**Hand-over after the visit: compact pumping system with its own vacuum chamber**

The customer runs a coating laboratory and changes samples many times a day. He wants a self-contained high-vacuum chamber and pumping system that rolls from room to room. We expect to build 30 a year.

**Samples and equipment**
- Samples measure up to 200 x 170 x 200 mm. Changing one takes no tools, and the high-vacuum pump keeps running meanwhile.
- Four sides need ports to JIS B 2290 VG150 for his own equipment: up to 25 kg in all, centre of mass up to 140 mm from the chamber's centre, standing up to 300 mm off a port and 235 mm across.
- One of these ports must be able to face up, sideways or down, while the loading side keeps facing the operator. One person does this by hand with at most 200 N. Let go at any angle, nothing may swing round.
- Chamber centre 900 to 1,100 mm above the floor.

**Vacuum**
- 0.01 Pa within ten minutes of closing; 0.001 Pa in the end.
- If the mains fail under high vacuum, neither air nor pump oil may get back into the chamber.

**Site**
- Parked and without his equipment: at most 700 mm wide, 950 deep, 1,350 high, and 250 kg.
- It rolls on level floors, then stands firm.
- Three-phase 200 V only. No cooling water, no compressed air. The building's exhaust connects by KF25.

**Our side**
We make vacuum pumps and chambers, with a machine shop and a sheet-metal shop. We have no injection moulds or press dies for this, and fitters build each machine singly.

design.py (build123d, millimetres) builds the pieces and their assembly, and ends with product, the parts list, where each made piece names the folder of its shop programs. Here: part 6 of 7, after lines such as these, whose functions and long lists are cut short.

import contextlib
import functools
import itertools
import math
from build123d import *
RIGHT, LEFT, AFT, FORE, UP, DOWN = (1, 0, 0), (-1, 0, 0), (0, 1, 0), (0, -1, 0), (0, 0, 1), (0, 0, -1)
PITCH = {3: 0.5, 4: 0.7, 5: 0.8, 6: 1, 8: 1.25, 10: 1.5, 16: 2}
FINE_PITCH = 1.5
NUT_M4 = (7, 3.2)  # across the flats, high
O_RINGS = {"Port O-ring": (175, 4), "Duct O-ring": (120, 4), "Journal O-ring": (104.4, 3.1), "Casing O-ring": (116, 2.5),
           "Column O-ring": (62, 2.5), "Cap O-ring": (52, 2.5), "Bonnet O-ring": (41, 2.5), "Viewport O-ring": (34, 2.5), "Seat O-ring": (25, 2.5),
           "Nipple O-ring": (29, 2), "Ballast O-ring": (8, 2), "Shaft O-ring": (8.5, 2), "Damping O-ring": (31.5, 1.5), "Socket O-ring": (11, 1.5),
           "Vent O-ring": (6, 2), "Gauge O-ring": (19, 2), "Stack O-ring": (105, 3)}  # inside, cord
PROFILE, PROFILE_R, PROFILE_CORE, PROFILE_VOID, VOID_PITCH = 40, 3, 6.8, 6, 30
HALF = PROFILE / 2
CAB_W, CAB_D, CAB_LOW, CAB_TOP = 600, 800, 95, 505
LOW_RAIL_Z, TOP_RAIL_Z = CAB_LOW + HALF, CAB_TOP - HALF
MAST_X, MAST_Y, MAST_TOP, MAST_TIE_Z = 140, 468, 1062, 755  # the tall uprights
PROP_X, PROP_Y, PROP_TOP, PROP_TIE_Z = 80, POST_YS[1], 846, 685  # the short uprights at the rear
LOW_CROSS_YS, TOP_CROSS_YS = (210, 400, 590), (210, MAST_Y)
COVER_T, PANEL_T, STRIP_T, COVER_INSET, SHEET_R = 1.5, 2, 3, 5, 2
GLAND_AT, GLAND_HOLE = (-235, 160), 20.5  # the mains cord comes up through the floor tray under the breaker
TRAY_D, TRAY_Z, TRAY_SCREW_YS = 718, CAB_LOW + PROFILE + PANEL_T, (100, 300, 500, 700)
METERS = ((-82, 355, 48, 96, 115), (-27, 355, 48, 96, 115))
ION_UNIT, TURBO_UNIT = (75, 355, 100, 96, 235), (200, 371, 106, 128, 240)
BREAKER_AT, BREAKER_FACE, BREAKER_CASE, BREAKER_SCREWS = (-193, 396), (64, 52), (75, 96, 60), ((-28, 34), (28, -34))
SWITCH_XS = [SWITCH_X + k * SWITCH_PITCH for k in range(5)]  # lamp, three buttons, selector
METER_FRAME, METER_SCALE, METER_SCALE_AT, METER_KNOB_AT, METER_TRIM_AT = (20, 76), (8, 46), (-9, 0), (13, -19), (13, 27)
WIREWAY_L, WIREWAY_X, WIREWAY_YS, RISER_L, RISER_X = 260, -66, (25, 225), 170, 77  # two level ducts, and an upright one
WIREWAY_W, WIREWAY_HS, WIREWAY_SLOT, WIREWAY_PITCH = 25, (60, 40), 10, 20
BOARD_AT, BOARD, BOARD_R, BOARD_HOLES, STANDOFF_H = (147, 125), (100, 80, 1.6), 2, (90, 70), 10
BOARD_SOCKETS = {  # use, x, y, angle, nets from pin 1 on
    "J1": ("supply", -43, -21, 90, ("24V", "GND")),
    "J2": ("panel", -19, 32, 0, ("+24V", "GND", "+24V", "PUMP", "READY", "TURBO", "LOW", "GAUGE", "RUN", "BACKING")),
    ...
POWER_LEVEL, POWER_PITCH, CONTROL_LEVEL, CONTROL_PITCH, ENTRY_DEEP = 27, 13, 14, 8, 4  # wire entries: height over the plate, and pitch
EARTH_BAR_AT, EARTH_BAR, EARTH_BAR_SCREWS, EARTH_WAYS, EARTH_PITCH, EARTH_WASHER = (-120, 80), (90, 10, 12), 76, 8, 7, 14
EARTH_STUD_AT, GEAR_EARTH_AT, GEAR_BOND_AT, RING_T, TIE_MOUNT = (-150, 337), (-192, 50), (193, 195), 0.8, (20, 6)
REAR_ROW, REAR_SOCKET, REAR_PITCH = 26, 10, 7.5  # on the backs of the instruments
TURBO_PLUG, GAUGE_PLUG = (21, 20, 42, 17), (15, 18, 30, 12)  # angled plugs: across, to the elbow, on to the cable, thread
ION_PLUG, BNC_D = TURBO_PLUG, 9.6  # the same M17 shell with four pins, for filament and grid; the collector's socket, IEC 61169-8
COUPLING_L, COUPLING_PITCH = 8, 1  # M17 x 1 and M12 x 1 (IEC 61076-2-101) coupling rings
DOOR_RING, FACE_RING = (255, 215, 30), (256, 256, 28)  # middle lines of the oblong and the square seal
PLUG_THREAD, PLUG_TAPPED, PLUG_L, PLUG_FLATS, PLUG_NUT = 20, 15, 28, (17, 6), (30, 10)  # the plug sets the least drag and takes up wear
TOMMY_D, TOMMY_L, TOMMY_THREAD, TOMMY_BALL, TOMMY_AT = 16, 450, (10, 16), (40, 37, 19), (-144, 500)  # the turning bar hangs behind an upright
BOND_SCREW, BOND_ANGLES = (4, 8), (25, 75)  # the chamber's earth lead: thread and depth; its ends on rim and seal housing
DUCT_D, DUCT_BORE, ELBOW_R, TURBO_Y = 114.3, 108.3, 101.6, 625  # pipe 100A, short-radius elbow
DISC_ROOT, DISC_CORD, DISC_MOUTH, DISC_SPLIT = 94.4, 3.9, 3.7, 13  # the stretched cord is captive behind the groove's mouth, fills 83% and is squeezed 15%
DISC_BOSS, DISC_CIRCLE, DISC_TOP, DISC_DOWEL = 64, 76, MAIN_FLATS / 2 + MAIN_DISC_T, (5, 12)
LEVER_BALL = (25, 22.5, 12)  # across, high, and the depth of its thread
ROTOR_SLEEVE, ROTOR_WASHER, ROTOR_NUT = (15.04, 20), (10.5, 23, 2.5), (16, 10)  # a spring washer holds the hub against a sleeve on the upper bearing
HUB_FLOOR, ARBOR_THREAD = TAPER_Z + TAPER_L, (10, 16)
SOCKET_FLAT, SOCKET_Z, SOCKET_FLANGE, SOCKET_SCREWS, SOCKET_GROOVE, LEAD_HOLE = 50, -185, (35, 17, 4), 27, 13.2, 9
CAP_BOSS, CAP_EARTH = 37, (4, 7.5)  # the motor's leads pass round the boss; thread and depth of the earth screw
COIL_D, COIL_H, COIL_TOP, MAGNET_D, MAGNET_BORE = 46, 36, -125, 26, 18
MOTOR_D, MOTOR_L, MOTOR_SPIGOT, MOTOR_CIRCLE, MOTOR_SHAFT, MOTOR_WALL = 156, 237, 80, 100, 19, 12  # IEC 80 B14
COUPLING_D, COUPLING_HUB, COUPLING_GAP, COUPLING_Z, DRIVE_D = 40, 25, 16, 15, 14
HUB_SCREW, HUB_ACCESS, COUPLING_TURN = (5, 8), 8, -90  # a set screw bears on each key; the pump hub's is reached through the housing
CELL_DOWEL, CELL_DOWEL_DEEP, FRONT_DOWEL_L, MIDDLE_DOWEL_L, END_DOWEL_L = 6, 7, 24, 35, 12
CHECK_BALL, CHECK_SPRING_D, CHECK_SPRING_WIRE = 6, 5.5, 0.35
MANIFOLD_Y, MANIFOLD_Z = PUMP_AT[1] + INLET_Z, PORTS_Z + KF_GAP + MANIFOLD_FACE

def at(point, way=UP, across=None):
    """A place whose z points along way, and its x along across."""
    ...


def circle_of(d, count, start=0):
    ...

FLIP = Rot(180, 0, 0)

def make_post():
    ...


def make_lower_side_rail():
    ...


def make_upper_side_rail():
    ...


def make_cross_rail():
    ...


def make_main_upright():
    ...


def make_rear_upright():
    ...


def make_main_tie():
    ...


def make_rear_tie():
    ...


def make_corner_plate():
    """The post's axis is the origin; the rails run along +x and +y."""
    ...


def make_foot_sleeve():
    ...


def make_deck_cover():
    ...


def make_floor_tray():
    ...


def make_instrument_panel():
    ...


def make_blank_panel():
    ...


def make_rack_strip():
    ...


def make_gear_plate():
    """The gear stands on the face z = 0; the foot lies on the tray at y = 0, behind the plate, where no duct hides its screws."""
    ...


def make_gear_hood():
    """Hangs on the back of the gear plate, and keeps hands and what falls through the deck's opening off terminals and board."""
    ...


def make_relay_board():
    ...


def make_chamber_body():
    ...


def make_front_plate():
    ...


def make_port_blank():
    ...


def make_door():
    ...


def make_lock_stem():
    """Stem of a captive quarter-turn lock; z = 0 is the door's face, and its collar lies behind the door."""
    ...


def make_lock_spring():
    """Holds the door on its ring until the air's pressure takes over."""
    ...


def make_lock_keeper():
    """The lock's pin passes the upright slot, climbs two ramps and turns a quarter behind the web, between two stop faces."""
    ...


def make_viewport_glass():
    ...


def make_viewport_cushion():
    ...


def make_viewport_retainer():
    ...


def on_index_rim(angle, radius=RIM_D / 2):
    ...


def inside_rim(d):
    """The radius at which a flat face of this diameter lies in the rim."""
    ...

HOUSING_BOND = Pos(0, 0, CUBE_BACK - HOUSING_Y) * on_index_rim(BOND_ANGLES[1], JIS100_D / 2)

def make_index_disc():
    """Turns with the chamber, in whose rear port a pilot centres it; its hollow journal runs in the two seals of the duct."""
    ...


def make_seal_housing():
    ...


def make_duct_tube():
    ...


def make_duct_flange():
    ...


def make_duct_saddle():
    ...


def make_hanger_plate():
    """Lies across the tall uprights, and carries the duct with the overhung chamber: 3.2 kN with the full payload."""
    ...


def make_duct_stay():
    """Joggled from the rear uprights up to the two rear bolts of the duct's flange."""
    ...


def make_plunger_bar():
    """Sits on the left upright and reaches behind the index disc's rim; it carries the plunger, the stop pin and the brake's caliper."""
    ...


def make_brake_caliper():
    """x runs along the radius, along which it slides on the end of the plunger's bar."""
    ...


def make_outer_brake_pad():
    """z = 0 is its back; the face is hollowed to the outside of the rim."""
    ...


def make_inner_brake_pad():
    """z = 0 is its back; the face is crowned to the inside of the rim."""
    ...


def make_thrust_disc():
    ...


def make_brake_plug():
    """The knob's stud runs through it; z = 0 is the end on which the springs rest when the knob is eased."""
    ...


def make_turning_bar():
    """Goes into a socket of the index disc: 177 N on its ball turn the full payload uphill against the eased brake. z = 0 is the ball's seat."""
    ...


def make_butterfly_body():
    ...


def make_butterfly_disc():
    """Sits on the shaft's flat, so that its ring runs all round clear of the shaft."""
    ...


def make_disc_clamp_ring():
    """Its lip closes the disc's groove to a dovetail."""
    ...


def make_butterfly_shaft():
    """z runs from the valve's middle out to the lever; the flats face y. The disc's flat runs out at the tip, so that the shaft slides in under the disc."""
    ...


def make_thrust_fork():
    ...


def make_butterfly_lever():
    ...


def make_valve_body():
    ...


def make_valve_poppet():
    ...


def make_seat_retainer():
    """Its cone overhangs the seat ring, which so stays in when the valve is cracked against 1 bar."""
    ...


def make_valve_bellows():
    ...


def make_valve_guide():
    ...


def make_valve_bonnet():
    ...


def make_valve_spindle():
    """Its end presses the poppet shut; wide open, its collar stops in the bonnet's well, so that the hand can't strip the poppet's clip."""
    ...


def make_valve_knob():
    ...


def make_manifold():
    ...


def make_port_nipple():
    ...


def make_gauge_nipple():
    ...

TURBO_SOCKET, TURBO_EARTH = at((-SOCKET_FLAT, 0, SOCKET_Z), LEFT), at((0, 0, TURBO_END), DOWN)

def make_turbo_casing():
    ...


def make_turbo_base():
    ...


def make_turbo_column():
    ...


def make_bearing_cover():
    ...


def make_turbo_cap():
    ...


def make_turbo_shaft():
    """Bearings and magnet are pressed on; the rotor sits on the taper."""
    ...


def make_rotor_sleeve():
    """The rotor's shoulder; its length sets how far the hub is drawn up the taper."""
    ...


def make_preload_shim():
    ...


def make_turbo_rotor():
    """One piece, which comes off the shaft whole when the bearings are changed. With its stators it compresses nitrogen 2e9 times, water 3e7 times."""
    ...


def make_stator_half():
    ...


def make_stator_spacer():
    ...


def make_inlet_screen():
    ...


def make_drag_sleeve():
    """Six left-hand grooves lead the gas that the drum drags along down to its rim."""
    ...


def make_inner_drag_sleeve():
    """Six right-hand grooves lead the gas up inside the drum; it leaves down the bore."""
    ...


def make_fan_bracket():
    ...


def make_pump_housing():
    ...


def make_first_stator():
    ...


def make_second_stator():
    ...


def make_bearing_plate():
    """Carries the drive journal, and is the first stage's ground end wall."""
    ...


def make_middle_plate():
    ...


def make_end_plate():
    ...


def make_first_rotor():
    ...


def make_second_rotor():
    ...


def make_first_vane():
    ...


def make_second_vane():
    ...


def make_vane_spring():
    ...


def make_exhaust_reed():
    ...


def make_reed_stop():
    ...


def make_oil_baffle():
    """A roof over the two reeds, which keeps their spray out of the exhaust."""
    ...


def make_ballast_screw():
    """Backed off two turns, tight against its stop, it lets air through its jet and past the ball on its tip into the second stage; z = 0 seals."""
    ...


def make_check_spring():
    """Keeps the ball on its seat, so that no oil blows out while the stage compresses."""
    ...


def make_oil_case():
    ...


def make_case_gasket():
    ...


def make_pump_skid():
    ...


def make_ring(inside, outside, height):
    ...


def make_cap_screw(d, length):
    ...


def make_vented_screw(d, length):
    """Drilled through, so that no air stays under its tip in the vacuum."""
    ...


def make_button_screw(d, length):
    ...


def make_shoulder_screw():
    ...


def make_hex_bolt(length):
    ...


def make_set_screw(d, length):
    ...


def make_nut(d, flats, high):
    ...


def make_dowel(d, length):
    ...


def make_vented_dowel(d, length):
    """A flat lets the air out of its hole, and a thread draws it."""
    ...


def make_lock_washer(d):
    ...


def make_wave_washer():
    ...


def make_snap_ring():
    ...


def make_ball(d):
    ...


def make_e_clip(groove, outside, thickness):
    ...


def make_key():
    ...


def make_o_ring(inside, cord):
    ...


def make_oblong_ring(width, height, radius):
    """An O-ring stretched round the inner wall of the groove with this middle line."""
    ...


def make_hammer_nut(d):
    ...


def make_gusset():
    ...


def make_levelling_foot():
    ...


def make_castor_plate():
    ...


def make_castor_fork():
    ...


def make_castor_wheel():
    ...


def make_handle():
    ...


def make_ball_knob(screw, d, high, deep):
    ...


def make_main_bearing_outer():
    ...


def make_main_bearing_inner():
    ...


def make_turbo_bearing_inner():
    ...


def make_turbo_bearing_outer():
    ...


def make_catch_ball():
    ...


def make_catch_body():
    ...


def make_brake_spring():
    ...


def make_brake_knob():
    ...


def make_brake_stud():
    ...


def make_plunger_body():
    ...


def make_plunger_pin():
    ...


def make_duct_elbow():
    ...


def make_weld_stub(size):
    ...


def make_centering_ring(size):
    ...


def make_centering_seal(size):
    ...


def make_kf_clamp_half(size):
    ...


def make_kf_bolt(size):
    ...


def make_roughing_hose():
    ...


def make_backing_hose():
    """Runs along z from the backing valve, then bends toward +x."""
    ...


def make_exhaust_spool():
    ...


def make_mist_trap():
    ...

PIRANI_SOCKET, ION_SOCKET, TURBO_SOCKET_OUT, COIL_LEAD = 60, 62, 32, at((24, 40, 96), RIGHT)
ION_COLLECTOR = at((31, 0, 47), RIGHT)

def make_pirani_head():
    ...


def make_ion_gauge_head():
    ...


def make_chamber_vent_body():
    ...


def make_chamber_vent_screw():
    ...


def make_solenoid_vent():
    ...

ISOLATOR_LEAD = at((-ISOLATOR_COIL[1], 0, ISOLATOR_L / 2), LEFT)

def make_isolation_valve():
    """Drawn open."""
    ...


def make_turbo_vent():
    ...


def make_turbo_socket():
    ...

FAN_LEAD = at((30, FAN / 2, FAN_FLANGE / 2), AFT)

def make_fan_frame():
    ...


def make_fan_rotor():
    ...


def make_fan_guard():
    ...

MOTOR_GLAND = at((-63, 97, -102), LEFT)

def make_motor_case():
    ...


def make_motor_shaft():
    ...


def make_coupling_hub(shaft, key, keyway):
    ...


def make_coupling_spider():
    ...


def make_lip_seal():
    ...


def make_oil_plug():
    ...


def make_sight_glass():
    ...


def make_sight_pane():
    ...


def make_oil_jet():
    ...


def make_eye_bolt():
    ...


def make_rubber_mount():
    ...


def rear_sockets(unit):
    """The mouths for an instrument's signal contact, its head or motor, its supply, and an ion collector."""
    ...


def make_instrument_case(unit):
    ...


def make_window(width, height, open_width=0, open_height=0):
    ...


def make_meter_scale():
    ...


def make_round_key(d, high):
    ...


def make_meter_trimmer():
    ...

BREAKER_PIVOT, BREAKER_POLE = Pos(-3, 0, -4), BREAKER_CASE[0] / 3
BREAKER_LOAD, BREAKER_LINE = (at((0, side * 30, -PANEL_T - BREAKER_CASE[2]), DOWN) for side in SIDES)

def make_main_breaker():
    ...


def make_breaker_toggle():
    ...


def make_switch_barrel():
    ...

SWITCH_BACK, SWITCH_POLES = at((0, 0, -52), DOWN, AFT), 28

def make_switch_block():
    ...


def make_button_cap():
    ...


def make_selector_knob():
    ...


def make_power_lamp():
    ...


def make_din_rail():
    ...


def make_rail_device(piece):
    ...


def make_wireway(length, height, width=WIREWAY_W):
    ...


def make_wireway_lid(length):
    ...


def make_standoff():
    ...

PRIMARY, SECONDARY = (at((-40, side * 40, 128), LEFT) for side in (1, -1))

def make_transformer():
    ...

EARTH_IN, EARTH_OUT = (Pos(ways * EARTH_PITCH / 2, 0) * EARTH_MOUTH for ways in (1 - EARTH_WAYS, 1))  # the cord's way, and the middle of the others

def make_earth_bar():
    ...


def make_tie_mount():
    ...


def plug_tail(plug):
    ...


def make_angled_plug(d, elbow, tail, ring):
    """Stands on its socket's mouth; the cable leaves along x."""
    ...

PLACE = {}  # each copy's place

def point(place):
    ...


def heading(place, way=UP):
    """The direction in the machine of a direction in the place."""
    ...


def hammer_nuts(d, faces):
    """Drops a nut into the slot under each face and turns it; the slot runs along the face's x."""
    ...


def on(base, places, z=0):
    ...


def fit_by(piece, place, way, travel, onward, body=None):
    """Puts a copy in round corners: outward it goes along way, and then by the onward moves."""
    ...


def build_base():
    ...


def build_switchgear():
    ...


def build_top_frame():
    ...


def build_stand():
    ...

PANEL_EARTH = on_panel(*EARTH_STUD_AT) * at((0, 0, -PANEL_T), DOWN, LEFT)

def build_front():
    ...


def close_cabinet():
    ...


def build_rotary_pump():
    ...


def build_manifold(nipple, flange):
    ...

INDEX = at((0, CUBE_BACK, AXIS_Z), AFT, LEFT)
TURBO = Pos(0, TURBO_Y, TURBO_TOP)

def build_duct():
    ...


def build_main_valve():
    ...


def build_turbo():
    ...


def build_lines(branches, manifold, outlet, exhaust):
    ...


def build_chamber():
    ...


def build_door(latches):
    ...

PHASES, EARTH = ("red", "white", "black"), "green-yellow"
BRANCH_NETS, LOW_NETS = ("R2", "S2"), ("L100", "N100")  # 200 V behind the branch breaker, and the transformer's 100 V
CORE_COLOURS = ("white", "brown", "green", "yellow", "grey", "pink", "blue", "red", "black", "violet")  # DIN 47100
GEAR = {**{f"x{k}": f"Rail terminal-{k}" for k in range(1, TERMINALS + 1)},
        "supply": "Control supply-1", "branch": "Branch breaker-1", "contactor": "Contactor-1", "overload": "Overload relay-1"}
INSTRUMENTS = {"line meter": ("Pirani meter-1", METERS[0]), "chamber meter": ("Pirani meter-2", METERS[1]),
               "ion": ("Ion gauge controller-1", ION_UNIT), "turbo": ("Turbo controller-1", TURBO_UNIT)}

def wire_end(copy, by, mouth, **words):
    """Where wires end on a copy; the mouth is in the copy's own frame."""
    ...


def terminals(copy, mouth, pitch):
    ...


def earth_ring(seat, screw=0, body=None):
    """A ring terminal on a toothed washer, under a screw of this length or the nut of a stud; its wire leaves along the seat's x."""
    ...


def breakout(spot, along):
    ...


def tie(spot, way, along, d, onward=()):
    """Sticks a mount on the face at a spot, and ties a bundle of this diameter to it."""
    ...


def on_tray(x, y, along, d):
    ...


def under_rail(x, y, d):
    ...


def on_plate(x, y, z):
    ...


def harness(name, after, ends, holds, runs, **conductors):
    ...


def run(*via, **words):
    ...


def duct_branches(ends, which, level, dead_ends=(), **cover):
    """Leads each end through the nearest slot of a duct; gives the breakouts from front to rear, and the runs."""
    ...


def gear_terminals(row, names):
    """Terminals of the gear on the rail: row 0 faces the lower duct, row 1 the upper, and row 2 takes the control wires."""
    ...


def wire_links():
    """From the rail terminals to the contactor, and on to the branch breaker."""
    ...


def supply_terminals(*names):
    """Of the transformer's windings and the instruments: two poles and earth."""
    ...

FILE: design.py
def wire_power():
    below, heaters = gear_terminals(0, GEAR), gear_terminals(1, ["overload"])["overload"]
    lower, lower_runs = duct_branches(below, "Lower", POWER_LEVEL)
    slot = at((BREAKER_AT[0], TOP_CROSS_YS[0], TOP_RAIL_Z - HALF), DOWN)
    hammer_nuts(4, [slot])
    ends = {**below, "heaters": heaters, **supply_terminals("turbo"), "load": terminals("Main breaker-1", BREAKER_LOAD, BREAKER_POLE),
            "transformer": wire_end("Transformer-1", "ferrule", SECONDARY * Pos(REAR_PITCH, 0)),
            "earth": terminals("Earth bar-1", EARTH_OUT, EARTH_PITCH), "motor": wire_end("Motor case-1", "lead", MOTOR_GLAND),
            "panel": earth_ring(PANEL_EARTH * Pos(0, 0, NUT_M4[1])), "frame": earth_ring(slot * Rot(0, 0, 90), 10),
            "plate": earth_ring(PLACE["Gear plate-1"] * Pos(*GEAR_EARTH_AT) * Rot(0, 0, 180), 6)}
    holds = {**lower, "fork": breakout((69, 310, 162), AFT),
             "tray1": on_tray(69, 262, AFT, 14), "tray2": on_tray(40, 200, (1, 1, 0), 11), "tray3": on_tray(-55, 180, RIGHT, 11),
             "bar": breakout((ends["earth"]["at"][0], 172, 150), RIGHT), "tray4": on_tray(-155, 168, RIGHT, 11), "breaker": breakout((BREAKER_AT[0], 160, 330), UP)}
    loose = {"dressed": True, "cover": "ties"}
    runs = [*lower_runs,
            run(list(lower)[-1], 0, *[on_plate(RISER_X, y, POWER_LEVEL) for y in WIREWAY_YS], (*heaters["at"][:2], TRAY_Z + WIREWAY_YS[1]), "heaters", dressed=True),
            run(list(lower)[0], 0, "fork", 0, "tray1", 0, "tray2", 0, "tray3", 0, "bar", 0, "tray4", 0, (BREAKER_AT[0], 165, 165), "breaker", **loose),
            run("bar", 0, "earth", dressed=True),
            run("fork", 0, (48, 292, 187), "plate", dressed=True),
            run("fork", 0, (100, 312, 180), (200, 328, 280), (200, 328, 340), "turbo", dressed=True, cover="sleeve"),
            run("tray1", 360, (40, 220, 180), (-5, 290, 260), (-20, 343, 335), "motor", cover="conduit 10"),
            run("tray3", 0, (-20, 170, 150), (70, 110, 160), (75, 105, 255), "transformer", dressed=True),
            run("breaker", 0, "load", dressed=True),
            run("breaker", 0, (-205, 110, 325), (-195, 52, EARTH_STUD_AT[1]), "panel", dressed=True),
            run("breaker", 0, (BREAKER_AT[0], 172, 455), "frame", dressed=True)]
    wires = []
    for k, (phase, motor, colour) in enumerate(zip("RST", "UVW", PHASES), 1):
        wires += [[phase, f"load.{k}", f"x{k}.1", f"2.5 mm2 {colour}", 7], [f"{motor}1", f"contactor.{k}", f"heaters.{k}", f"1.5 mm2 {colour}", 3],
                  [motor, f"overload.{k}", f"motor.{k}", f"1.5 mm2 {colour}", 3]]
    for k, (phase, colour) in enumerate(zip(BRANCH_NETS, PHASES), 1):
        wires += [[phase, f"branch.{k}", f"{end}.{k}", f"0.75 mm2 {colour}", amps] for end, amps in (("supply", 0.8), ("turbo", 3))]
    bonded = (("motor.4", 1.5), *[(f"{name}.1", 2.5) for name in ("panel", "frame", "plate")],
              *[(pin, 0.75) for pin in ("supply.3", "turbo.3", "transformer.1")])
    wires += [["PE", f"earth.{k}", pin, f"{size} mm2 {EARTH}"] for k, (pin, size) in enumerate(bonded, 1)]
    harness("Power", holds["tray4"]["tie"], ends, holds, runs, wires=wires)


def wire_cords():
    """Sheathed cords loop 200 V on to the transformer, and its 100 V from one instrument to the next, each with its earth core."""
    for name, nets, amps, (start, *way, end) in (
            ("Transformer cord", BRANCH_NETS, 1, ("turbo", (200, 355, 345), (150, 355, 310), (130, 250, 275), (45, 235, 265), (45, 175, 265), "primary")),
            ("Line meter cord", LOW_NETS, 0.8, ("secondary", (30, 95, 265), (-45, 150, 275), (-45, 228, 295), (-82, 228, 329), "line meter")),
            ("Chamber meter cord", LOW_NETS, 0.65, ("line meter", (-82, 235, 333), (-27, 235, 333), "chamber meter")),
            ("Ion controller cord", LOW_NETS, 0.5, ("chamber meter", (-27, 220, 325), (15, 255, 292), (115, 295, 295), (120, 336, 325), (75, 336, 329), "ion"))):
        cores = [[net, str(k), str(k), colour, amps] for k, (net, colour) in enumerate(zip((*nets, "PE"), (*PHASES[:2], EARTH)), 1)]
        harness(name, list(PLACE)[-1], supply_terminals(start, end), {}, [run(start, 0, *way, end, dressed=True)],
                cables=[{"kind": "3x0.75 cable", "from": start, "to": end, "cores": cores}])


def board_end(socket):
    return {socket: {"board": "Relay board-1", "ref": socket}}


def board_cable(socket, end, amps, first=1, pins=(1, 2)):
    """From a socket of the relay board, starting at its pin first, to the pins of an end."""
    nets = BOARD_SOCKETS[socket][4][first - 1:]
    return {"kind": f"{len(pins)}x0.25 cable", "from": socket, "to": end,
            "cores": [[nets[k], str(first + k), str(pin), CORE_COLOURS[k], amps] for k, pin in enumerate(pins)]}


def both_pins(*ends):
    return [f"{end}.{pin}" for end in ends for pin in (1, 2)]


def wire_controls():
    gear = gear_terminals(2, ("supply", "contactor", "overload"))
    sockets = {**board_end("J1"), **board_end("J3"), **board_end("J4")}
    ends = {**gear, **sockets, "vent": wire_end("Solenoid vent valve-1", "lead", COIL_LEAD),
            "isolator": wire_end("Isolation valve-1", "lead", ISOLATOR_LEAD)}
    duct, runs = duct_branches(gear, "Upper", CONTROL_LEVEL, [0], cover="sleeve")  # sleeved off the 200 V wires in the same duct
    last = list(duct)[-1]
    next_slot = Vector(duct[last]["at"]) - Vector(0, WIREWAY_PITCH)
    holds = {**duct, "board": breakout(on_plate(115, 190, 55), UP), "plate": tie(("Gear plate-1", *on_plate(105, WIREWAY_YS[1], 0)), RIGHT, AFT, 10),
             "rail": under_rail(40, MAST_Y, 7), "valves": breakout((40, 425, 452), FORE)}
    runs += [*[run(socket, 0, on_plate(BOARD_AT[0] + x, BOARD_AT[1] + y, 55), "board", dressed=True)
               for socket, (_, x, y, *_) in BOARD_SOCKETS.items() if socket in sockets],
             run("board", 0, on_plate(115, 222, 55), on_plate(155, 228, 52), on_plate(155, 225, 11), "plate", 0, last, dressed=True, cover="sleeve"),
             run(last, 0, tuple(next_slot), (next_slot.X, next_slot.Y, 455), "rail", 0, "valves", dressed=True),
             run("valves", 0, (35, 375, 460), "vent", dressed=True),
             run("valves", 0, (40, 400, 440), (20, 400, 405), (10, 500, 415), (-38, 505, MANIFOLD_Z), "isolator", dressed=True)]
    harness("Controls", holds["rail"]["tie"], ends, holds, runs,
            cables=[board_cable("J4", "vent", 0.35), board_cable("J4", "isolator", 0.42, 3), board_cable("J3", "contactor", 0.5, 2, (2, 3, 4))],
            wires=[["24V", "supply.1", "J1.1", "0.75 mm2 blue", 1.4], ["GND", "supply.2", "J1.2", "0.75 mm2 white", 1.4],
                   ["COIL", "J3.1", "overload.1", "0.75 mm2 blue", 0.15], ["A1", "overload.2", "contactor.1", "0.75 mm2 blue", 0.15]])


def wire_panel():
    """Ten cores from the board to the lamp and switches, under the top rails and away from the 200 V wires."""
    blocks = {"lamp": "Lamp block-1", "pump button": "Button block-1", "turbo button": "Button block-2", "gauge button": "Button block-3",
              "selector": "Selector block-1"}
    holds = {"rail": under_rail(140, MAST_Y, 7), "front": under_rail(SWITCH_XS[2], TOP_CROSS_YS[0], 7)}
    ends = {**board_end("J2"), "strip": {"by": "strip", **breakout(Vector(holds["front"]["at"]) - Vector(0, 40), FORE)},
            **{name: wire_end(copy, "screw", SWITCH_BACK, pitch=SWITCH_POLES) for name, copy in blocks.items()}}
    cores = list(enumerate(zip(BOARD_SOCKETS["J2"][4], CORE_COLOURS, both_pins(*blocks)), 1))
    harness("Panel cable", holds["front"]["tie"], ends, holds,
            [run("J2", 340, (135, 650, 300), (140, 540, 350), "rail", 310, "front", 40, "strip"),
             *[run("strip", 0, (x, 130, 430), name, dressed=True) for name, x in zip(blocks, SWITCH_XS)]],
            cables=[{"kind": "10x0.25 cable", "from": "J2", "to": "strip", "cores": [[net, str(k), str(k), colour, 0.05] for k, (net, colour, _) in cores]}],
            wires=[[net, f"strip.{k}", pin, f"0.25 mm2 {colour}", 0.05] for k, (net, colour, pin) in cores])


def wire_signals():
    """A two-core cable from the board to each instrument: two set points, the ion gauge's emission and the turbo's start."""
    ends = {**board_end("J5"), **{name: terminals(copy, rear_sockets(unit)[0], REAR_PITCH) for name, (copy, unit) in INSTRUMENTS.items()}}
    holds = {"rail": under_rail(175, MAST_Y, 10), "fork": breakout((165, 405, 430), FORE), "meters": breakout((-10, 270, 410), (-1, -1, 0))}
    harness("Signal cables", holds["rail"]["tie"], ends, holds,
            [run("J5", 410, (165, 690, 300), (175, 550, 345), "rail", 72, "fork", cover="ties"),
             run("fork", 130, "turbo"), run("fork", 165, "ion"), run("fork", 235, (80, 330, 425), "meters", cover="ties"),
             run("meters", 115, "chamber meter"), run("meters", 140, "line meter")],
            cables=[board_cable("J5", name, 0.05, 2 * k + 1) for k, name in enumerate(INSTRUMENTS)])


def plugged(piece, plug, socket, height, tail, by, onward=()):
    """Screws an angled plug to a socket, with its cable leaving toward tail."""
    mouth = PLACE[socket] * Pos(0, 0, height)
    copy = fit_by(piece, at(mouth.position, heading(mouth), tail), heading(mouth), COUPLING_L + 4, onward)
    return {**wire_end(copy, by, plug_tail(plug)), "on": socket, "drawn": copy}


def head_cable(name, head, instrument, by, holds, via, kind, amps):
    copy, unit = INSTRUMENTS[instrument]
    harness(name, list(holds.values())[-1]["tie"], {"head": head, "unit": wire_end(copy, by, rear_sockets(unit)[1])}, holds, [run("head", *via, "unit")],
            cables=[{"kind": kind, "from": "head", "to": "unit", "amps": amps}])


def wire_turbo_motor(socket):
    """The leads reach out through the cross hole, and are soldered there; as the socket goes on, their slack is laid round the cap's boss."""
    gap = (CAP_BOSS + COIL_D) / 4
    ends = {"stator": wire_end("Turbo motor stator-1", "lead", at((0, -gap, 0), DOWN), pitch=1),
            "socket": wire_end(socket, "solder", FLIP)}
    leads = [*[(phase, f"AWG20 PTFE {colour}", 4.6) for phase, colour in zip("UVW", PHASES)],
             *[(net, "AWG30 PTFE blue", 0.02) for net in ("HALL1", "HALL2", "HALL3", "+5V", "0V", "NTC1", "NTC2")]]
    ends["socket"]["pins"] = {str(k): point(pin) for k, pin in enumerate(on(PLACE[socket], circle_of(6, len(leads))), 1)}
    slack = [point(TURBO * Rot(0, 0, angle) * Pos(gap, 0, SOCKET_Z)) for angle in range(-60, 181, 20)]
    harness("Turbo motor leads", "Socket O-ring-1", ends, {}, [run("stator", 0, *slack, "socket", dressed=True)],
            wires=[[f"turbo {net}", f"stator.{k}", f"socket.{k}", *wire] for k, (net, *wire) in enumerate(leads, 1)])


def wire_turbo():
    behind_trap = [(0, 115, 0), (-250, 0, 0)]
    head_cable("Turbo cable", plugged("Turbo plug", TURBO_PLUG, "Turbo socket-1", TURBO_SOCKET_OUT, DOWN, "M17 10", behind_trap), "turbo", "M17 10",
               {"rail": under_rail(229, MAST_Y, 9)}, [480, (-60, 610, 535), (40, 590, 495), (180, 565, 465), "rail", 160], "10x0.5 screened cable", 4.6)
    holds = {"deck": tie(("Deck cover-1", 45, 728, CAB_TOP), DOWN, AFT, 4, [(0, 0, -PROFILE), (CAB_W / 2, 0, 0)]),
             "plate": tie(("Gear plate-1", *on_plate(190, 220, 0)), RIGHT, UP, 4)}
    harness("Fan lead", holds["plate"]["tie"], {**board_end("J6"), "fan": wire_end("Fan frame-1", "lead", FAN_LEAD)}, holds,
            [run("fan", 180, (42, 690, 515), "deck", 170, (47, 750, 470), "plate", 120, on_plate(190, 165, 55), "J6")],
            cables=[board_cable("J6", "fan", 0.15)])


def wire_chamber_earth():
    """Bridges the main bearing: a loop of fine-stranded wire rolls between seal housing and rim as the chamber turns."""
    inside = INDEX * on_index_rim(BOND_ANGLES[0], inside_rim(EARTH_WASHER)) * FLIP
    ends = {"duct": earth_ring(PLACE["Seal housing-1"] * HOUSING_BOND, 8), "chamber": earth_ring(inside, 10, "chamber")}
    loop = [point(INDEX * on_index_rim(angle, radius)) for angle, radius in ((105, 98), (130, 98), (143, 113), (125, 128), (90, 128), (60, 128))]
    harness("Chamber earth lead", list(PLACE)[-1], ends, {}, [run("duct", 410, *loop, "chamber")], wires=[["PE", "duct.1", "chamber.1", f"4 mm2 flex {EARTH}"]])


def wire_duct_earth():
    """Earths the turbo pump, and through its bolts the duct."""
    ends = {"plate": earth_ring(PLACE["Gear plate-1"] * at((*GEAR_BOND_AT, -PANEL_T), DOWN, AFT), 6), "pump": earth_ring(TURBO * TURBO_EARTH, 8)}
    harness("Duct earth lead", list(PLACE)[-1], ends, {},
            [run("plate", 0, (34, 728, 400), (20, 690, 500), (50, TURBO_Y, 590), (50, TURBO_Y, 634), "pump", dressed=True, cover="sleeve")],
            wires=[["PE", "plate.1", "pump.1", f"2.5 mm2 {EARTH}"]])


def on_upright(x, z, d):
    """On the front of the left rear upright, out of the way of the main valve's lever."""
    return tie(("Rear upright-1", x - PROP_X, PROP_Y - HALF, z), FORE, UP, d)


def wire_ion_gauge():
    """Filament and grid go by a screened cable, the collector's nanoamperes by a coaxial one beside it."""
    copy, unit = INSTRUMENTS["ion"]
    ends = {"head": plugged("Ion gauge plug", ION_PLUG, "Ion gauge head-1", ION_SOCKET, LEFT, "M17 4"), "unit": wire_end(copy, "M17 4", rear_sockets(unit)[1]),
            "collector": wire_end("Ion gauge head-1", "BNC", ION_COLLECTOR), "input": wire_end(copy, "BNC", rear_sockets(unit)[3])}
    holds = {"top": breakout((-90, 745, 900), UP), "high": on_upright(-10, 820, 9), "low": on_upright(-10, 660, 9), "rail": under_rail(101, MAST_Y, 9)}
    harness("Ion gauge cable", holds["rail"]["tie"], ends, holds,
            [run("head", 230, (-95, 725, 1040), "top"), run("collector", 200, (-95, 705, 1010), "top"),
             run("top", 81, "high", 165, "low", 475, (-85, 690, 540), (-30, 620, 490), (80, 540, 465), "rail", cover="ties"),
             run("rail", 180, "unit"), run("rail", 185, "input")],
            cables=[{"kind": "4x0.5 screened cable", "from": "head", "to": "unit", "amps": 2}, {"kind": "coax", "d": 2.8, "from": "collector", "to": "input"}])


def wire_gauges():
    wire_ion_gauge()
    head_cable("Chamber gauge cable", plugged("Gauge plug", GAUGE_PLUG, "Pirani gauge head-2", PIRANI_SOCKET, LEFT, "M12 4"), "chamber meter", "D-sub 9",
               {"high": on_upright(10, 795, 6), "low": on_upright(10, 685, 6), "rail": under_rail(-27, MAST_Y, 6)},
               [205, (-72, 765, 930), "high", 115, "low", 440, (-105, 690, 540), (-70, 610, 485), "rail", 305], "4x0.25 screened cable", 0.1)
    head_cable("Line gauge cable", plugged("Gauge plug", GAUGE_PLUG, "Pirani gauge head-1", PIRANI_SOCKET, DOWN, "M12 4"), "line meter", "D-sub 9",
               {"rail": under_rail(-60, MAST_Y, 6)}, [395, (-125, 690, 540), (-90, 610, 480), "rail", 310], "4x0.25 screened cable", 0.1)


def wire_mains_cord():
    """The cord ends on the main breaker itself, so that nothing else is live while that is off."""
    gland, cores = PLACE["Cable gland-1"], list(enumerate(zip(("L1", "L2", "L3", "PE"), (*PHASES, EARTH), ("line.1", "line.2", "line.3", "earth.1")), 1))
    ends = {"mains": {"by": "open", "at": point(gland * Pos(0, 0, 38)), "out": UP}, "strip": {"by": "strip", **breakout((*GLAND_AT, 200), UP)},
            "line": terminals("Main breaker-1", BREAKER_LINE, BREAKER_POLE), "earth": terminals("Earth bar-1", EARTH_IN, EARTH_PITCH)}
    holds = {"gland": {"by": "Cable gland-1", **breakout(point(gland * Pos(0, 0, 15)), UP)}}
    harness("Mains cord", "Upright duct lid-1", ends, holds,
            [run("mains", 23, "gland", 80, "strip"),
             run("strip", 0, (*GLAND_AT, 400), (BREAKER_AT[0], 150, 426), "line", dressed=True, cover="sleeve"),
             run("strip", 0, (-235, 140, 240), (-235, 140, 295), (-210, 115, 295), (-175, 130, 150), "earth",
                 dressed=True)],  # the earth core has the most slack, and lets go last
            cables=[{"kind": "4x2.5 rubber cable", "d": 11.8, "from": "mains", "to": "strip",
                     "cores": [[net, str(k), str(k), colour, 7] for k, (net, colour, _) in cores]}],
            wires=[[net, f"strip.{k}", pin, f"2.5 mm2 {colour}", 7] for k, (net, colour, pin) in cores])


def build_machine():
    build_base()
    build_switchgear()
    inlet, exhaust = build_rotary_pump()
    manifold = build_manifold(*inlet)
    build_top_frame()
    build_front()
    build_stand()
    branches = build_duct()
    build_main_valve()
    build_lines(branches, manifold, build_turbo(), exhaust)
    build_door(build_chamber())
    wire_links()
    wire_power()
    wire_cords()
    wire_controls()
    wire_panel()
    wire_signals()
    wire_turbo()
    wire_duct_earth()
    wire_chamber_earth()
    wire_gauges()
    close_cabinet()


def copies(piece, shape):
    return [place * shape for name, place in PLACE.items() if name.rpartition("-")[0] == piece]


def thread(d, start, end, pitch=None, male=False):
    return {"male": male, "d": d, "pitch": pitch or PITCH[d], "from": list(start), "to": list(end)}


def axial_thread(d, start, end, pitch=None, male=False):
    return [thread(d, (0, 0, start), (0, 0, end), pitch, male)]


def coupling(plug, mouth):
    return axial_thread(plug[3], mouth, mouth + COUPLING_L, COUPLING_PITCH, True)


def coupling_ring(plug):
    return axial_thread(plug[3], 0, COUPLING_L + 2, COUPLING_PITCH)


def port_thread(seat, d, depth, pitch=FINE_PITCH):
    return thread(d, point(seat), point(seat * Pos(0, 0, -depth)), pitch)


def made(material, finish, *pieces, **words):
    return {piece: {"folder": piece.lower().replace(" ", "_"), "material": material, "finish": finish, **words} for piece in pieces}


def bought(name, material, finish, grams, threads=None, **words):
    return {"bought": name, "material": material, "finish": finish, "grams": grams, **({"threads": threads} if threads else {}), **words}


def standard_parts():
    """The screws, nuts, washers, pins and clips that were fitted, by their standards."""
    standards = {"Cap screw": "ISO4762", "Button screw": "ISO7380", "Hex bolt": "ISO4017", "Set screw": "ISO4026", "Nut": "ISO4032", "Thin nut": "ISO4035",
                 "Washer": "ISO7089", "Dowel": "ISO2338", "E-clip": "DIN6799"}
    kinds = dict.fromkeys(name.rpartition("-")[0].rpartition(" ") for name in PLACE)
    return {f"{kind} {size}": {"bought": f"{standards[kind]} {size}", "material": "stainless steel 304", "finish": "stainless"}
            for kind, _, size in kinds if kind in standards}


if __name__ == "__main__":
    build_machine()
    assembly = Compound(children=[
        *copies("Lower side rail", make_lower_side_rail()),  # Lower side rail
        *copies("Button screw M8x20", make_button_screw(8, 20)),  # Button screw M8x20
        *copies("Cross rail", make_cross_rail()),  # Cross rail
        *copies("Post", make_post()),  # Post
        *copies("Hammer nut M6", make_hammer_nut(6)),  # Hammer nut M6
        *copies("Corner plate", make_corner_plate()),  # Corner plate
        *copies("Cap screw M6x20", make_cap_screw(6, 20)),  # Cap screw M6x20
        *copies("Foot sleeve", make_foot_sleeve()),  # Foot sleeve

        *copies("Cap screw M8x30", make_cap_screw(8, 30)),  # Cap screw M8x30
        *copies("Levelling foot", make_levelling_foot()),  # Levelling foot
        *copies("Thin nut M16", make_nut(16, 24, 8)),  # Thin nut M16
        *copies("Castor plate", make_castor_plate()),  # Castor plate
        *copies("Castor fork", make_castor_fork()),  # Castor fork
        *copies("Castor wheel", make_castor_wheel()),  # Castor wheel
        *copies("Button screw M6x12", make_button_screw(6, 12)),  # Button screw M6x12
        *copies("Hammer nut M4", make_hammer_nut(4)),  # Hammer nut M4
        *copies("Floor tray", make_floor_tray()),  # Floor tray
        *copies("Button screw M4x10", make_button_screw(4, 10)),  # Button screw M4x10
        *copies("Gear plate", make_gear_plate()),  # Gear plate
        *copies("Gear hood", make_gear_hood()),  # Gear hood
        *copies("Button screw M4x6", make_button_screw(4, 6)),  # Button screw M4x6
        *copies("DIN rail", make_din_rail()),  # DIN rail
        *copies("Control supply", make_rail_device("Control supply")),  # Control supply
        *copies("Branch breaker", make_rail_device("Branch breaker")),  # Branch breaker
        *copies("Contactor", make_rail_device("Contactor")),  # Contactor
        *copies("Overload relay", make_rail_device("Overload relay")),  # Overload relay
        *copies("Rail terminal", make_rail_device("Rail terminal")),  # Rail terminal
        *copies("Rail end stop", make_rail_device("Rail end stop")),  # Rail end stop
        *copies("Lower wiring duct", make_wireway(WIREWAY_L, WIREWAY_HS[0])),  # Lower wiring duct
        *copies("Upper wiring duct", make_wireway(WIREWAY_L, WIREWAY_HS[1])),  # Upper wiring duct
        *copies("Upright wiring duct", make_wireway(RISER_L, WIREWAY_HS[1])),  # Upright wiring duct
        *copies("Lower duct lid", make_wireway_lid(WIREWAY_L)),  # Lower duct lid
        *copies("Upper duct lid", make_wireway_lid(WIREWAY_L)),  # Upper duct lid
        *copies("Upright duct lid", make_wireway_lid(RISER_L)),  # Upright duct lid
        *copies("Earth bar", make_earth_bar()),  # Earth bar
        *copies("Earth washer", make_ring(4.3, EARTH_WASHER, 1)),  # Earth washer
        *copies("Tie mount", make_tie_mount()),  # Tie mount
        *copies("Turbo plug", make_angled_plug(*TURBO_PLUG)),  # Turbo plug
        *copies("Gauge plug", make_angled_plug(*GAUGE_PLUG)),  # Gauge plug
        *copies("Ion gauge plug", make_angled_plug(*ION_PLUG)),  # Ion gauge plug
        *copies("Board standoff", make_standoff()),  # Board standoff
        *copies("Relay board", make_relay_board()),  # Relay board
        *copies("Button screw M3x6", make_button_screw(3, 6)),  # Button screw M3x6
        *copies("Transformer", make_transformer()),  # Transformer
        *copies("Pump housing", make_pump_housing()),  # Pump housing
        *copies("Pump lip seal", make_lip_seal()),  # Pump lip seal
        *copies("Bearing plate", make_bearing_plate()),  # Bearing plate
        *copies("Dowel 6x24", make_dowel(CELL_DOWEL, FRONT_DOWEL_L)),  # Dowel 6x24
        *copies("Dowel 6x12", make_dowel(CELL_DOWEL, END_DOWEL_L)),  # Dowel 6x12
        *copies("Dowel 6x35", make_dowel(CELL_DOWEL, MIDDLE_DOWEL_L)),  # Dowel 6x35
        *copies("First rotor", make_first_rotor()),  # First rotor
        *copies("Drive key", make_key()),  # Drive key
        *copies("First vane", make_first_vane()),  # First vane
        *copies("Vane spring", make_vane_spring()),  # Vane spring
        *copies("First stator", make_first_stator()),  # First stator
        *copies("Exhaust reed", make_exhaust_reed()),  # Exhaust reed
        *copies("Reed stop", make_reed_stop()),  # Reed stop
        *copies("Cap screw M4x10", make_cap_screw(4, 10)),  # Cap screw M4x10
        *copies("Cap screw M4x8", make_cap_screw(4, 8)),  # Cap screw M4x8
        *copies("Middle plate", make_middle_plate()),  # Middle plate
        *copies("Set screw M10x10", make_set_screw(10, 10)),  # Set screw M10x10
        *copies("Oil jet", make_oil_jet()),  # Oil jet
        *copies("Second rotor", make_second_rotor()),  # Second rotor
        *copies("Second vane", make_second_vane()),  # Second vane
        *copies("Second stator", make_second_stator()),  # Second stator
        *copies("End plate", make_end_plate()),  # End plate
        *copies("Cap screw M8x160", make_cap_screw(8, 160)),  # Cap screw M8x160
        *copies("Oil baffle", make_oil_baffle()),  # Oil baffle
        *copies("Case gasket", make_case_gasket()),  # Case gasket
        *copies("Oil case", make_oil_case()),  # Oil case
        *copies("Cap screw M6x25", make_cap_screw(6, 25)),  # Cap screw M6x25
        *copies("Oil sight glass", make_sight_glass()),  # Oil sight glass
        *copies("Oil sight pane", make_sight_pane()),  # Oil sight pane
        *copies("Oil plug", make_oil_plug()),  # Oil plug
        *copies("Check spring", make_check_spring()),  # Check spring
        *copies("Check ball", make_ball(CHECK_BALL)),  # Check ball
        *copies("Gas ballast screw", make_ballast_screw()),  # Gas ballast screw
        *copies("Shoulder screw", make_shoulder_screw()),  # Shoulder screw
        *copies("Ballast O-ring", make_o_ring(*O_RINGS["Ballast O-ring"])),  # Ballast O-ring
        *copies("Eye bolt", make_eye_bolt()),  # Eye bolt
        *copies("Nipple O-ring", make_o_ring(*O_RINGS["Nipple O-ring"])),  # Nipple O-ring
        *copies("Port nipple", make_port_nipple()),  # Port nipple
        *copies("Pump hub", make_coupling_hub(DRIVE_D, 5, 2.3)),  # Pump hub
        *copies("Set screw M5x8", make_set_screw(*HUB_SCREW)),  # Set screw M5x8
        *copies("Coupling spider", make_coupling_spider()),  # Coupling spider
        *copies("Motor case", make_motor_case()),  # Motor case
        *copies("Motor shaft", make_motor_shaft()),  # Motor shaft
        *copies("Motor hub", make_coupling_hub(MOTOR_SHAFT, 6, 2.8)),  # Motor hub
        *copies("Pump skid", make_pump_skid()),  # Pump skid
        *copies("Rubber mount", make_rubber_mount()),  # Rubber mount
        *copies("Nut M6", make_nut(6, 10, 5.2)),  # Nut M6
        *copies("Button screw M6x16", make_button_screw(6, 16)),  # Button screw M6x16
        *copies("KF25 centering ring", make_centering_ring(25)),  # KF25 centering ring
        *copies("KF25 seal", make_centering_seal(25)),  # KF25 seal
        *copies("Manifold", make_manifold()),  # Manifold
        *copies("KF25 weld stub", make_weld_stub(25)),  # KF25 weld stub
        *copies("KF16 weld stub", make_weld_stub(16)),  # KF16 weld stub
        *copies("KF25 clamp half", make_kf_clamp_half(25)),  # KF25 clamp half
        *copies("KF25 clamp bolt", make_kf_bolt(25)),  # KF25 clamp bolt
        *copies("Solenoid vent valve", make_solenoid_vent()),  # Solenoid vent valve
        *copies("Isolation valve", make_isolation_valve()),  # Isolation valve
        *copies("KF16 centering ring", make_centering_ring(16)),  # KF16 centering ring
        *copies("KF16 seal", make_centering_seal(16)),  # KF16 seal
        *copies("Pirani gauge head", make_pirani_head()),  # Pirani gauge head
        *copies("KF16 clamp half", make_kf_clamp_half(16)),  # KF16 clamp half
        *copies("KF16 clamp bolt", make_kf_bolt(16)),  # KF16 clamp bolt
        *copies("Upper side rail", make_upper_side_rail()),  # Upper side rail
        *copies("Instrument panel", make_instrument_panel()),  # Instrument panel
        *copies("Main breaker", make_main_breaker()),  # Main breaker
        *copies("Breaker toggle", make_breaker_toggle()),  # Breaker toggle
        *copies("Button screw M4x8", make_button_screw(4, 8)),  # Button screw M4x8
        *copies("Power lamp", make_power_lamp()),  # Power lamp
        *copies("Lamp block", make_switch_block()),  # Lamp block
        *copies("Button barrel", make_switch_barrel()),  # Button barrel
        *copies("Button cap", make_button_cap()),  # Button cap
        *copies("Button block", make_switch_block()),  # Button block
        *copies("Selector barrel", make_switch_barrel()),  # Selector barrel
        *copies("Selector knob", make_selector_knob()),  # Selector knob
        *copies("Selector block", make_switch_block()),  # Selector block
        *copies("Pirani meter", make_instrument_case(METERS[0])),  # Pirani meter
        *copies("Meter frame", make_window(*METER_FRAME, *METER_SCALE)),  # Meter frame
        *copies("Meter scale", make_meter_scale()),  # Meter scale
        *copies("Meter knob", make_round_key(13, 7)),  # Meter knob
        *copies("Meter trimmer", make_meter_trimmer()),  # Meter trimmer
        *copies("Ion gauge controller", make_instrument_case(ION_UNIT)),  # Ion gauge controller
        *copies("Ion display", make_window(38, 20)),  # Ion display
        *copies("Ion range display", make_window(13, 20)),  # Ion range display
        *copies("Ion start key", make_round_key(19, 3)),  # Ion start key
        *copies("Ion key", make_round_key(9, 2)),  # Ion key
        *copies("Turbo controller", make_instrument_case(TURBO_UNIT)),  # Turbo controller
        *copies("Turbo display", make_window(62, 15)),  # Turbo display
        *copies("Turbo start key", make_round_key(16, 5)),  # Turbo start key
        *copies("Turbo key", make_round_key(9, 2)),  # Turbo key
        *copies("Turbo lens", make_round_key(4, 1.5)),  # Turbo lens
        *copies("Rack strip", make_rack_strip()),  # Rack strip
        *copies("Button screw M4x12", make_button_screw(4, 12)),  # Button screw M4x12
        *copies("Blank panel", make_blank_panel()),  # Blank panel
        *copies("Button screw M5x8", make_button_screw(5, 8)),  # Button screw M5x8
        *copies("Main upright", make_main_upright()),  # Main upright
        *copies("Gusset", make_gusset()),  # Gusset
        *copies("Cap screw M6x16", make_cap_screw(6, 16)),  # Cap screw M6x16
        *copies("Main tie", make_main_tie()),  # Main tie
        *copies("Rear upright", make_rear_upright()),  # Rear upright
        *copies("Rear tie", make_rear_tie()),  # Rear tie
        *copies("Deck cover", make_deck_cover()),  # Deck cover
        *copies("Duct tube", make_duct_tube()),  # Duct tube
        *copies("Seal housing", make_seal_housing()),  # Seal housing
        *copies("Duct saddle", make_duct_saddle()),  # Duct saddle
        *copies("Duct elbow", make_duct_elbow()),  # Duct elbow
        *copies("Duct flange", make_duct_flange()),  # Duct flange
        *copies("Journal O-ring", make_o_ring(*O_RINGS["Journal O-ring"])),  # Journal O-ring
        *copies("Main bearing inner", make_main_bearing_inner()),  # Main bearing inner
        *copies("Main bearing outer", make_main_bearing_outer()),  # Main bearing outer
        *copies("Cap screw M8x40", make_cap_screw(8, 40)),  # Cap screw M8x40
        *copies("Hanger plate", make_hanger_plate()),  # Hanger plate
        *copies("Cap screw M8x25", make_cap_screw(8, 25)),  # Cap screw M8x25
        *copies("Cap screw M8x20", make_cap_screw(8, 20)),  # Cap screw M8x20
        *copies("Duct stay", make_duct_stay()),  # Duct stay
        *copies("Butterfly body", make_butterfly_body()),  # Butterfly body
        *copies("Butterfly shaft", make_butterfly_shaft()),  # Butterfly shaft
        *copies("Shaft O-ring", make_o_ring(*O_RINGS["Shaft O-ring"])),  # Shaft O-ring
        *copies("Thrust fork", make_thrust_fork()),  # Thrust fork
        *copies("Disc dowel", make_vented_dowel(*DISC_DOWEL)),  # Disc dowel
        *copies("Lock washer M3", make_lock_washer(3)),  # Lock washer M3
        *copies("Lock washer M4", make_lock_washer(4)),  # Lock washer M4
        *copies("Butterfly disc", make_butterfly_disc()),  # Butterfly disc
        *copies("Disc clamp ring", make_disc_clamp_ring()),  # Disc clamp ring
        *copies("Vented screw M3x8", make_vented_screw(3, 8)),  # Vented screw M3x8
        *copies("Disc O-ring", make_o_ring(DISC_ROOT, DISC_CORD)),  # Disc O-ring
        *copies("Vented screw M4x14", make_vented_screw(4, 14)),  # Vented screw M4x14
        *copies("Butterfly lever", make_butterfly_lever()),  # Butterfly lever
        *copies("Lever washer", make_ring(5.3, 15, 1.2)),  # Lever washer
        *copies("Cap screw M5x12", make_cap_screw(5, 12)),  # Cap screw M5x12
        *copies("Lever knob", make_ball_knob(6, *LEVER_BALL)),  # Lever knob
        *copies("Duct O-ring", make_o_ring(*O_RINGS["Duct O-ring"])),  # Duct O-ring
        *copies("Washer M10", make_ring(10.5, 20, 2)),  # Washer M10
        *copies("Hex bolt M10x30", make_hex_bolt(30)),  # Hex bolt M10x30
        *copies("Hex bolt M10x35", make_hex_bolt(35)),  # Hex bolt M10x35
        *copies("Turbo column", make_turbo_column()),  # Turbo column
        *copies("Turbo motor stator", make_ring(MAGNET_D + 1, COIL_D - 0.05, COIL_H)),  # Turbo motor stator
        *copies("Turbo shaft", make_turbo_shaft()),  # Turbo shaft
        *copies("Turbo motor rotor", make_ring(MAGNET_BORE, MAGNET_D, COIL_H)),  # Turbo motor rotor
        *copies("Turbo bearing inner", make_turbo_bearing_inner()),  # Turbo bearing inner
        *copies("Turbo bearing outer", make_turbo_bearing_outer()),  # Turbo bearing outer
        *copies("Bearing cover", make_bearing_cover()),  # Bearing cover
        *copies("Button screw M3x8", make_button_screw(3, 8)),  # Button screw M3x8
        *copies("Turbo cap", make_turbo_cap()),  # Turbo cap
        *copies("Preload shim", make_preload_shim()),  # Preload shim
        *copies("Preload washer", make_wave_washer()),  # Preload washer
        *copies("Cap O-ring", make_o_ring(*O_RINGS["Cap O-ring"])),  # Cap O-ring
        *copies("Column O-ring", make_o_ring(*O_RINGS["Column O-ring"])),  # Column O-ring
        *copies("Turbo base", make_turbo_base()),  # Turbo base
        *copies("Cap screw M5x35", make_cap_screw(5, 35)),  # Cap screw M5x35
        *copies("Drag sleeve", make_drag_sleeve()),  # Drag sleeve
        *copies("Inner drag sleeve", make_inner_drag_sleeve()),  # Inner drag sleeve
        *copies("Turbo rotor", make_turbo_rotor()),  # Turbo rotor
        *copies("Rotor sleeve", make_rotor_sleeve()),  # Rotor sleeve
        *copies("Rotor washer", make_ring(*ROTOR_WASHER)),  # Rotor washer
        *copies("Rotor nut", make_nut(ARBOR_THREAD[0], *ROTOR_NUT)),  # Rotor nut
        *copies("Stator spacer", make_stator_spacer()),  # Stator spacer
        *copies("Stator half", make_stator_half()),  # Stator half
        *copies("Inlet screen", make_inlet_screen()),  # Inlet screen
        *copies("Screen snap ring", make_snap_ring()),  # Screen snap ring
        *copies("Stack O-ring", make_o_ring(*O_RINGS["Stack O-ring"])),  # Stack O-ring
        *copies("Gauge O-ring", make_o_ring(*O_RINGS["Gauge O-ring"])),  # Gauge O-ring
        *copies("Gauge nipple", make_gauge_nipple()),  # Gauge nipple
        *copies("Casing O-ring", make_o_ring(*O_RINGS["Casing O-ring"])),  # Casing O-ring
        *copies("Turbo casing", make_turbo_casing()),  # Turbo casing
        *copies("Cap screw M4x16", make_cap_screw(4, 16)),  # Cap screw M4x16
        *copies("Turbo vent valve", make_turbo_vent()),  # Turbo vent valve
        *copies("Turbo socket", make_turbo_socket()),  # Turbo socket
        *copies("Socket O-ring", make_o_ring(*O_RINGS["Socket O-ring"])),  # Socket O-ring
        *copies("Vent O-ring", make_o_ring(*O_RINGS["Vent O-ring"])),  # Vent O-ring
        *copies("Damping O-ring", make_o_ring(*O_RINGS["Damping O-ring"])),  # Damping O-ring
        *copies("Cap screw M4x30", make_cap_screw(4, 30)),  # Cap screw M4x30
        *copies("Fan bracket", make_fan_bracket()),  # Fan bracket
        *copies("Fan frame", make_fan_frame()),  # Fan frame
        *copies("Fan rotor", make_fan_rotor()),  # Fan rotor
        *copies("Fan guard", make_fan_guard()),  # Fan guard
        *copies("Nut M4", make_nut(4, *NUT_M4)),  # Nut M4
        *copies("Valve body", make_valve_body()),  # Valve body
        *copies("Bonnet O-ring", make_o_ring(*O_RINGS["Bonnet O-ring"])),  # Bonnet O-ring
        *copies("Valve poppet", make_valve_poppet()),  # Valve poppet
        *copies("Seat retainer", make_seat_retainer()),  # Seat retainer
        *copies("Valve bellows", make_valve_bellows()),  # Valve bellows
        *copies("Valve guide", make_valve_guide()),  # Valve guide
        *copies("Seat O-ring", make_o_ring(*O_RINGS["Seat O-ring"])),  # Seat O-ring
        *copies("Valve bonnet", make_valve_bonnet()),  # Valve bonnet
        *copies("Cap screw M4x25", make_cap_screw(4, 25)),  # Cap screw M4x25
        *copies("Valve spindle", make_valve_spindle()),  # Valve spindle
        *copies("E-clip 4", make_e_clip(4, 9, 0.7)),  # E-clip 4
        *copies("Valve knob", make_valve_knob()),  # Valve knob
        *copies("Set screw M4x12", make_set_screw(4, 12)),  # Set screw M4x12
        *copies("Backing hose", make_backing_hose()),  # Backing hose
        *copies("Roughing hose", make_roughing_hose()),  # Roughing hose
        *copies("Exhaust spool", make_exhaust_spool()),  # Exhaust spool
        *copies("Oil mist trap", make_mist_trap()),  # Oil mist trap
        *copies("Ion gauge head", make_ion_gauge_head()),  # Ion gauge head
        *copies("Vent valve body", make_chamber_vent_body()),  # Vent valve body
        *copies("Vent valve screw", make_chamber_vent_screw()),  # Vent valve screw
        *copies("Index disc", make_index_disc()),  # Index disc
        *copies("Dowel 8x20", make_dowel(8, 20)),  # Dowel 8x20
        *copies("Dowel 8x24", make_dowel(8, 24)),  # Dowel 8x24
        *copies("Chamber body", make_chamber_body()),  # Chamber body
        *copies("Port O-ring", make_o_ring(*O_RINGS["Port O-ring"])),  # Port O-ring
        *copies("Cap screw M8x50", make_cap_screw(8, 50)),  # Cap screw M8x50
        *copies("Plunger bar", make_plunger_bar()),  # Plunger bar
        *copies("Brake caliper", make_brake_caliper()),  # Brake caliper
        *copies("Inner brake pad", make_inner_brake_pad()),  # Inner brake pad
        *copies("Outer brake pad", make_outer_brake_pad()),  # Outer brake pad
        *copies("Thrust disc", make_thrust_disc()),  # Thrust disc
        *copies("Brake plug", make_brake_plug()),  # Brake plug
        *copies("Thin nut M20x1.5", make_nut(PLUG_THREAD, *PLUG_NUT)),  # Thin nut M20x1.5
        *copies("Turning bar", make_turning_bar()),  # Turning bar
        *copies("Turning bar ball", make_ball_knob(TOMMY_THREAD[0], *TOMMY_BALL)),  # Turning bar ball
        *copies("Brake spring", make_brake_spring()),  # Brake spring
        *copies("Brake stud", make_brake_stud()),  # Brake stud
        *copies("Brake knob", make_brake_knob()),  # Brake knob
        *copies("Plunger body", make_plunger_body()),  # Plunger body
        *copies("Plunger pin", make_plunger_pin()),  # Plunger pin
        *copies("Port blank", make_port_blank()),  # Port blank
        *copies("Cap screw M10x30", make_cap_screw(10, 30)),  # Cap screw M10x30
        *copies("Front plate", make_front_plate()),  # Front plate
        *copies("Front plate O-ring", make_oblong_ring(*FACE_RING)),  # Front plate O-ring
        *copies("Lock keeper", make_lock_keeper()),  # Lock keeper
        *copies("Catch body", make_catch_body()),  # Catch body
        *copies("Catch ball", make_catch_ball()),  # Catch ball
        *copies("Cap screw M3x12", make_cap_screw(3, 12)),  # Cap screw M3x12
        *copies("Door O-ring", make_oblong_ring(*DOOR_RING)),  # Door O-ring
        *copies("Lock stem", make_lock_stem()),  # Lock stem
        *copies("Dowel 4x16", make_dowel(4, 16)),  # Dowel 4x16
        *copies("Door", make_door()),  # Door
        *copies("Viewport O-ring", make_o_ring(*O_RINGS["Viewport O-ring"])),  # Viewport O-ring
        *copies("Viewport glass", make_viewport_glass()),  # Viewport glass
        *copies("Viewport cushion", make_viewport_cushion()),  # Viewport cushion
        *copies("Viewport retainer", make_viewport_retainer()),  # Viewport retainer
        *copies("Cap screw M3x16", make_cap_screw(3, 16)),  # Cap screw M3x16
        *copies("Door handle", make_handle()),  # Door handle
        *copies("Lock spring", make_lock_spring()),  # Lock spring
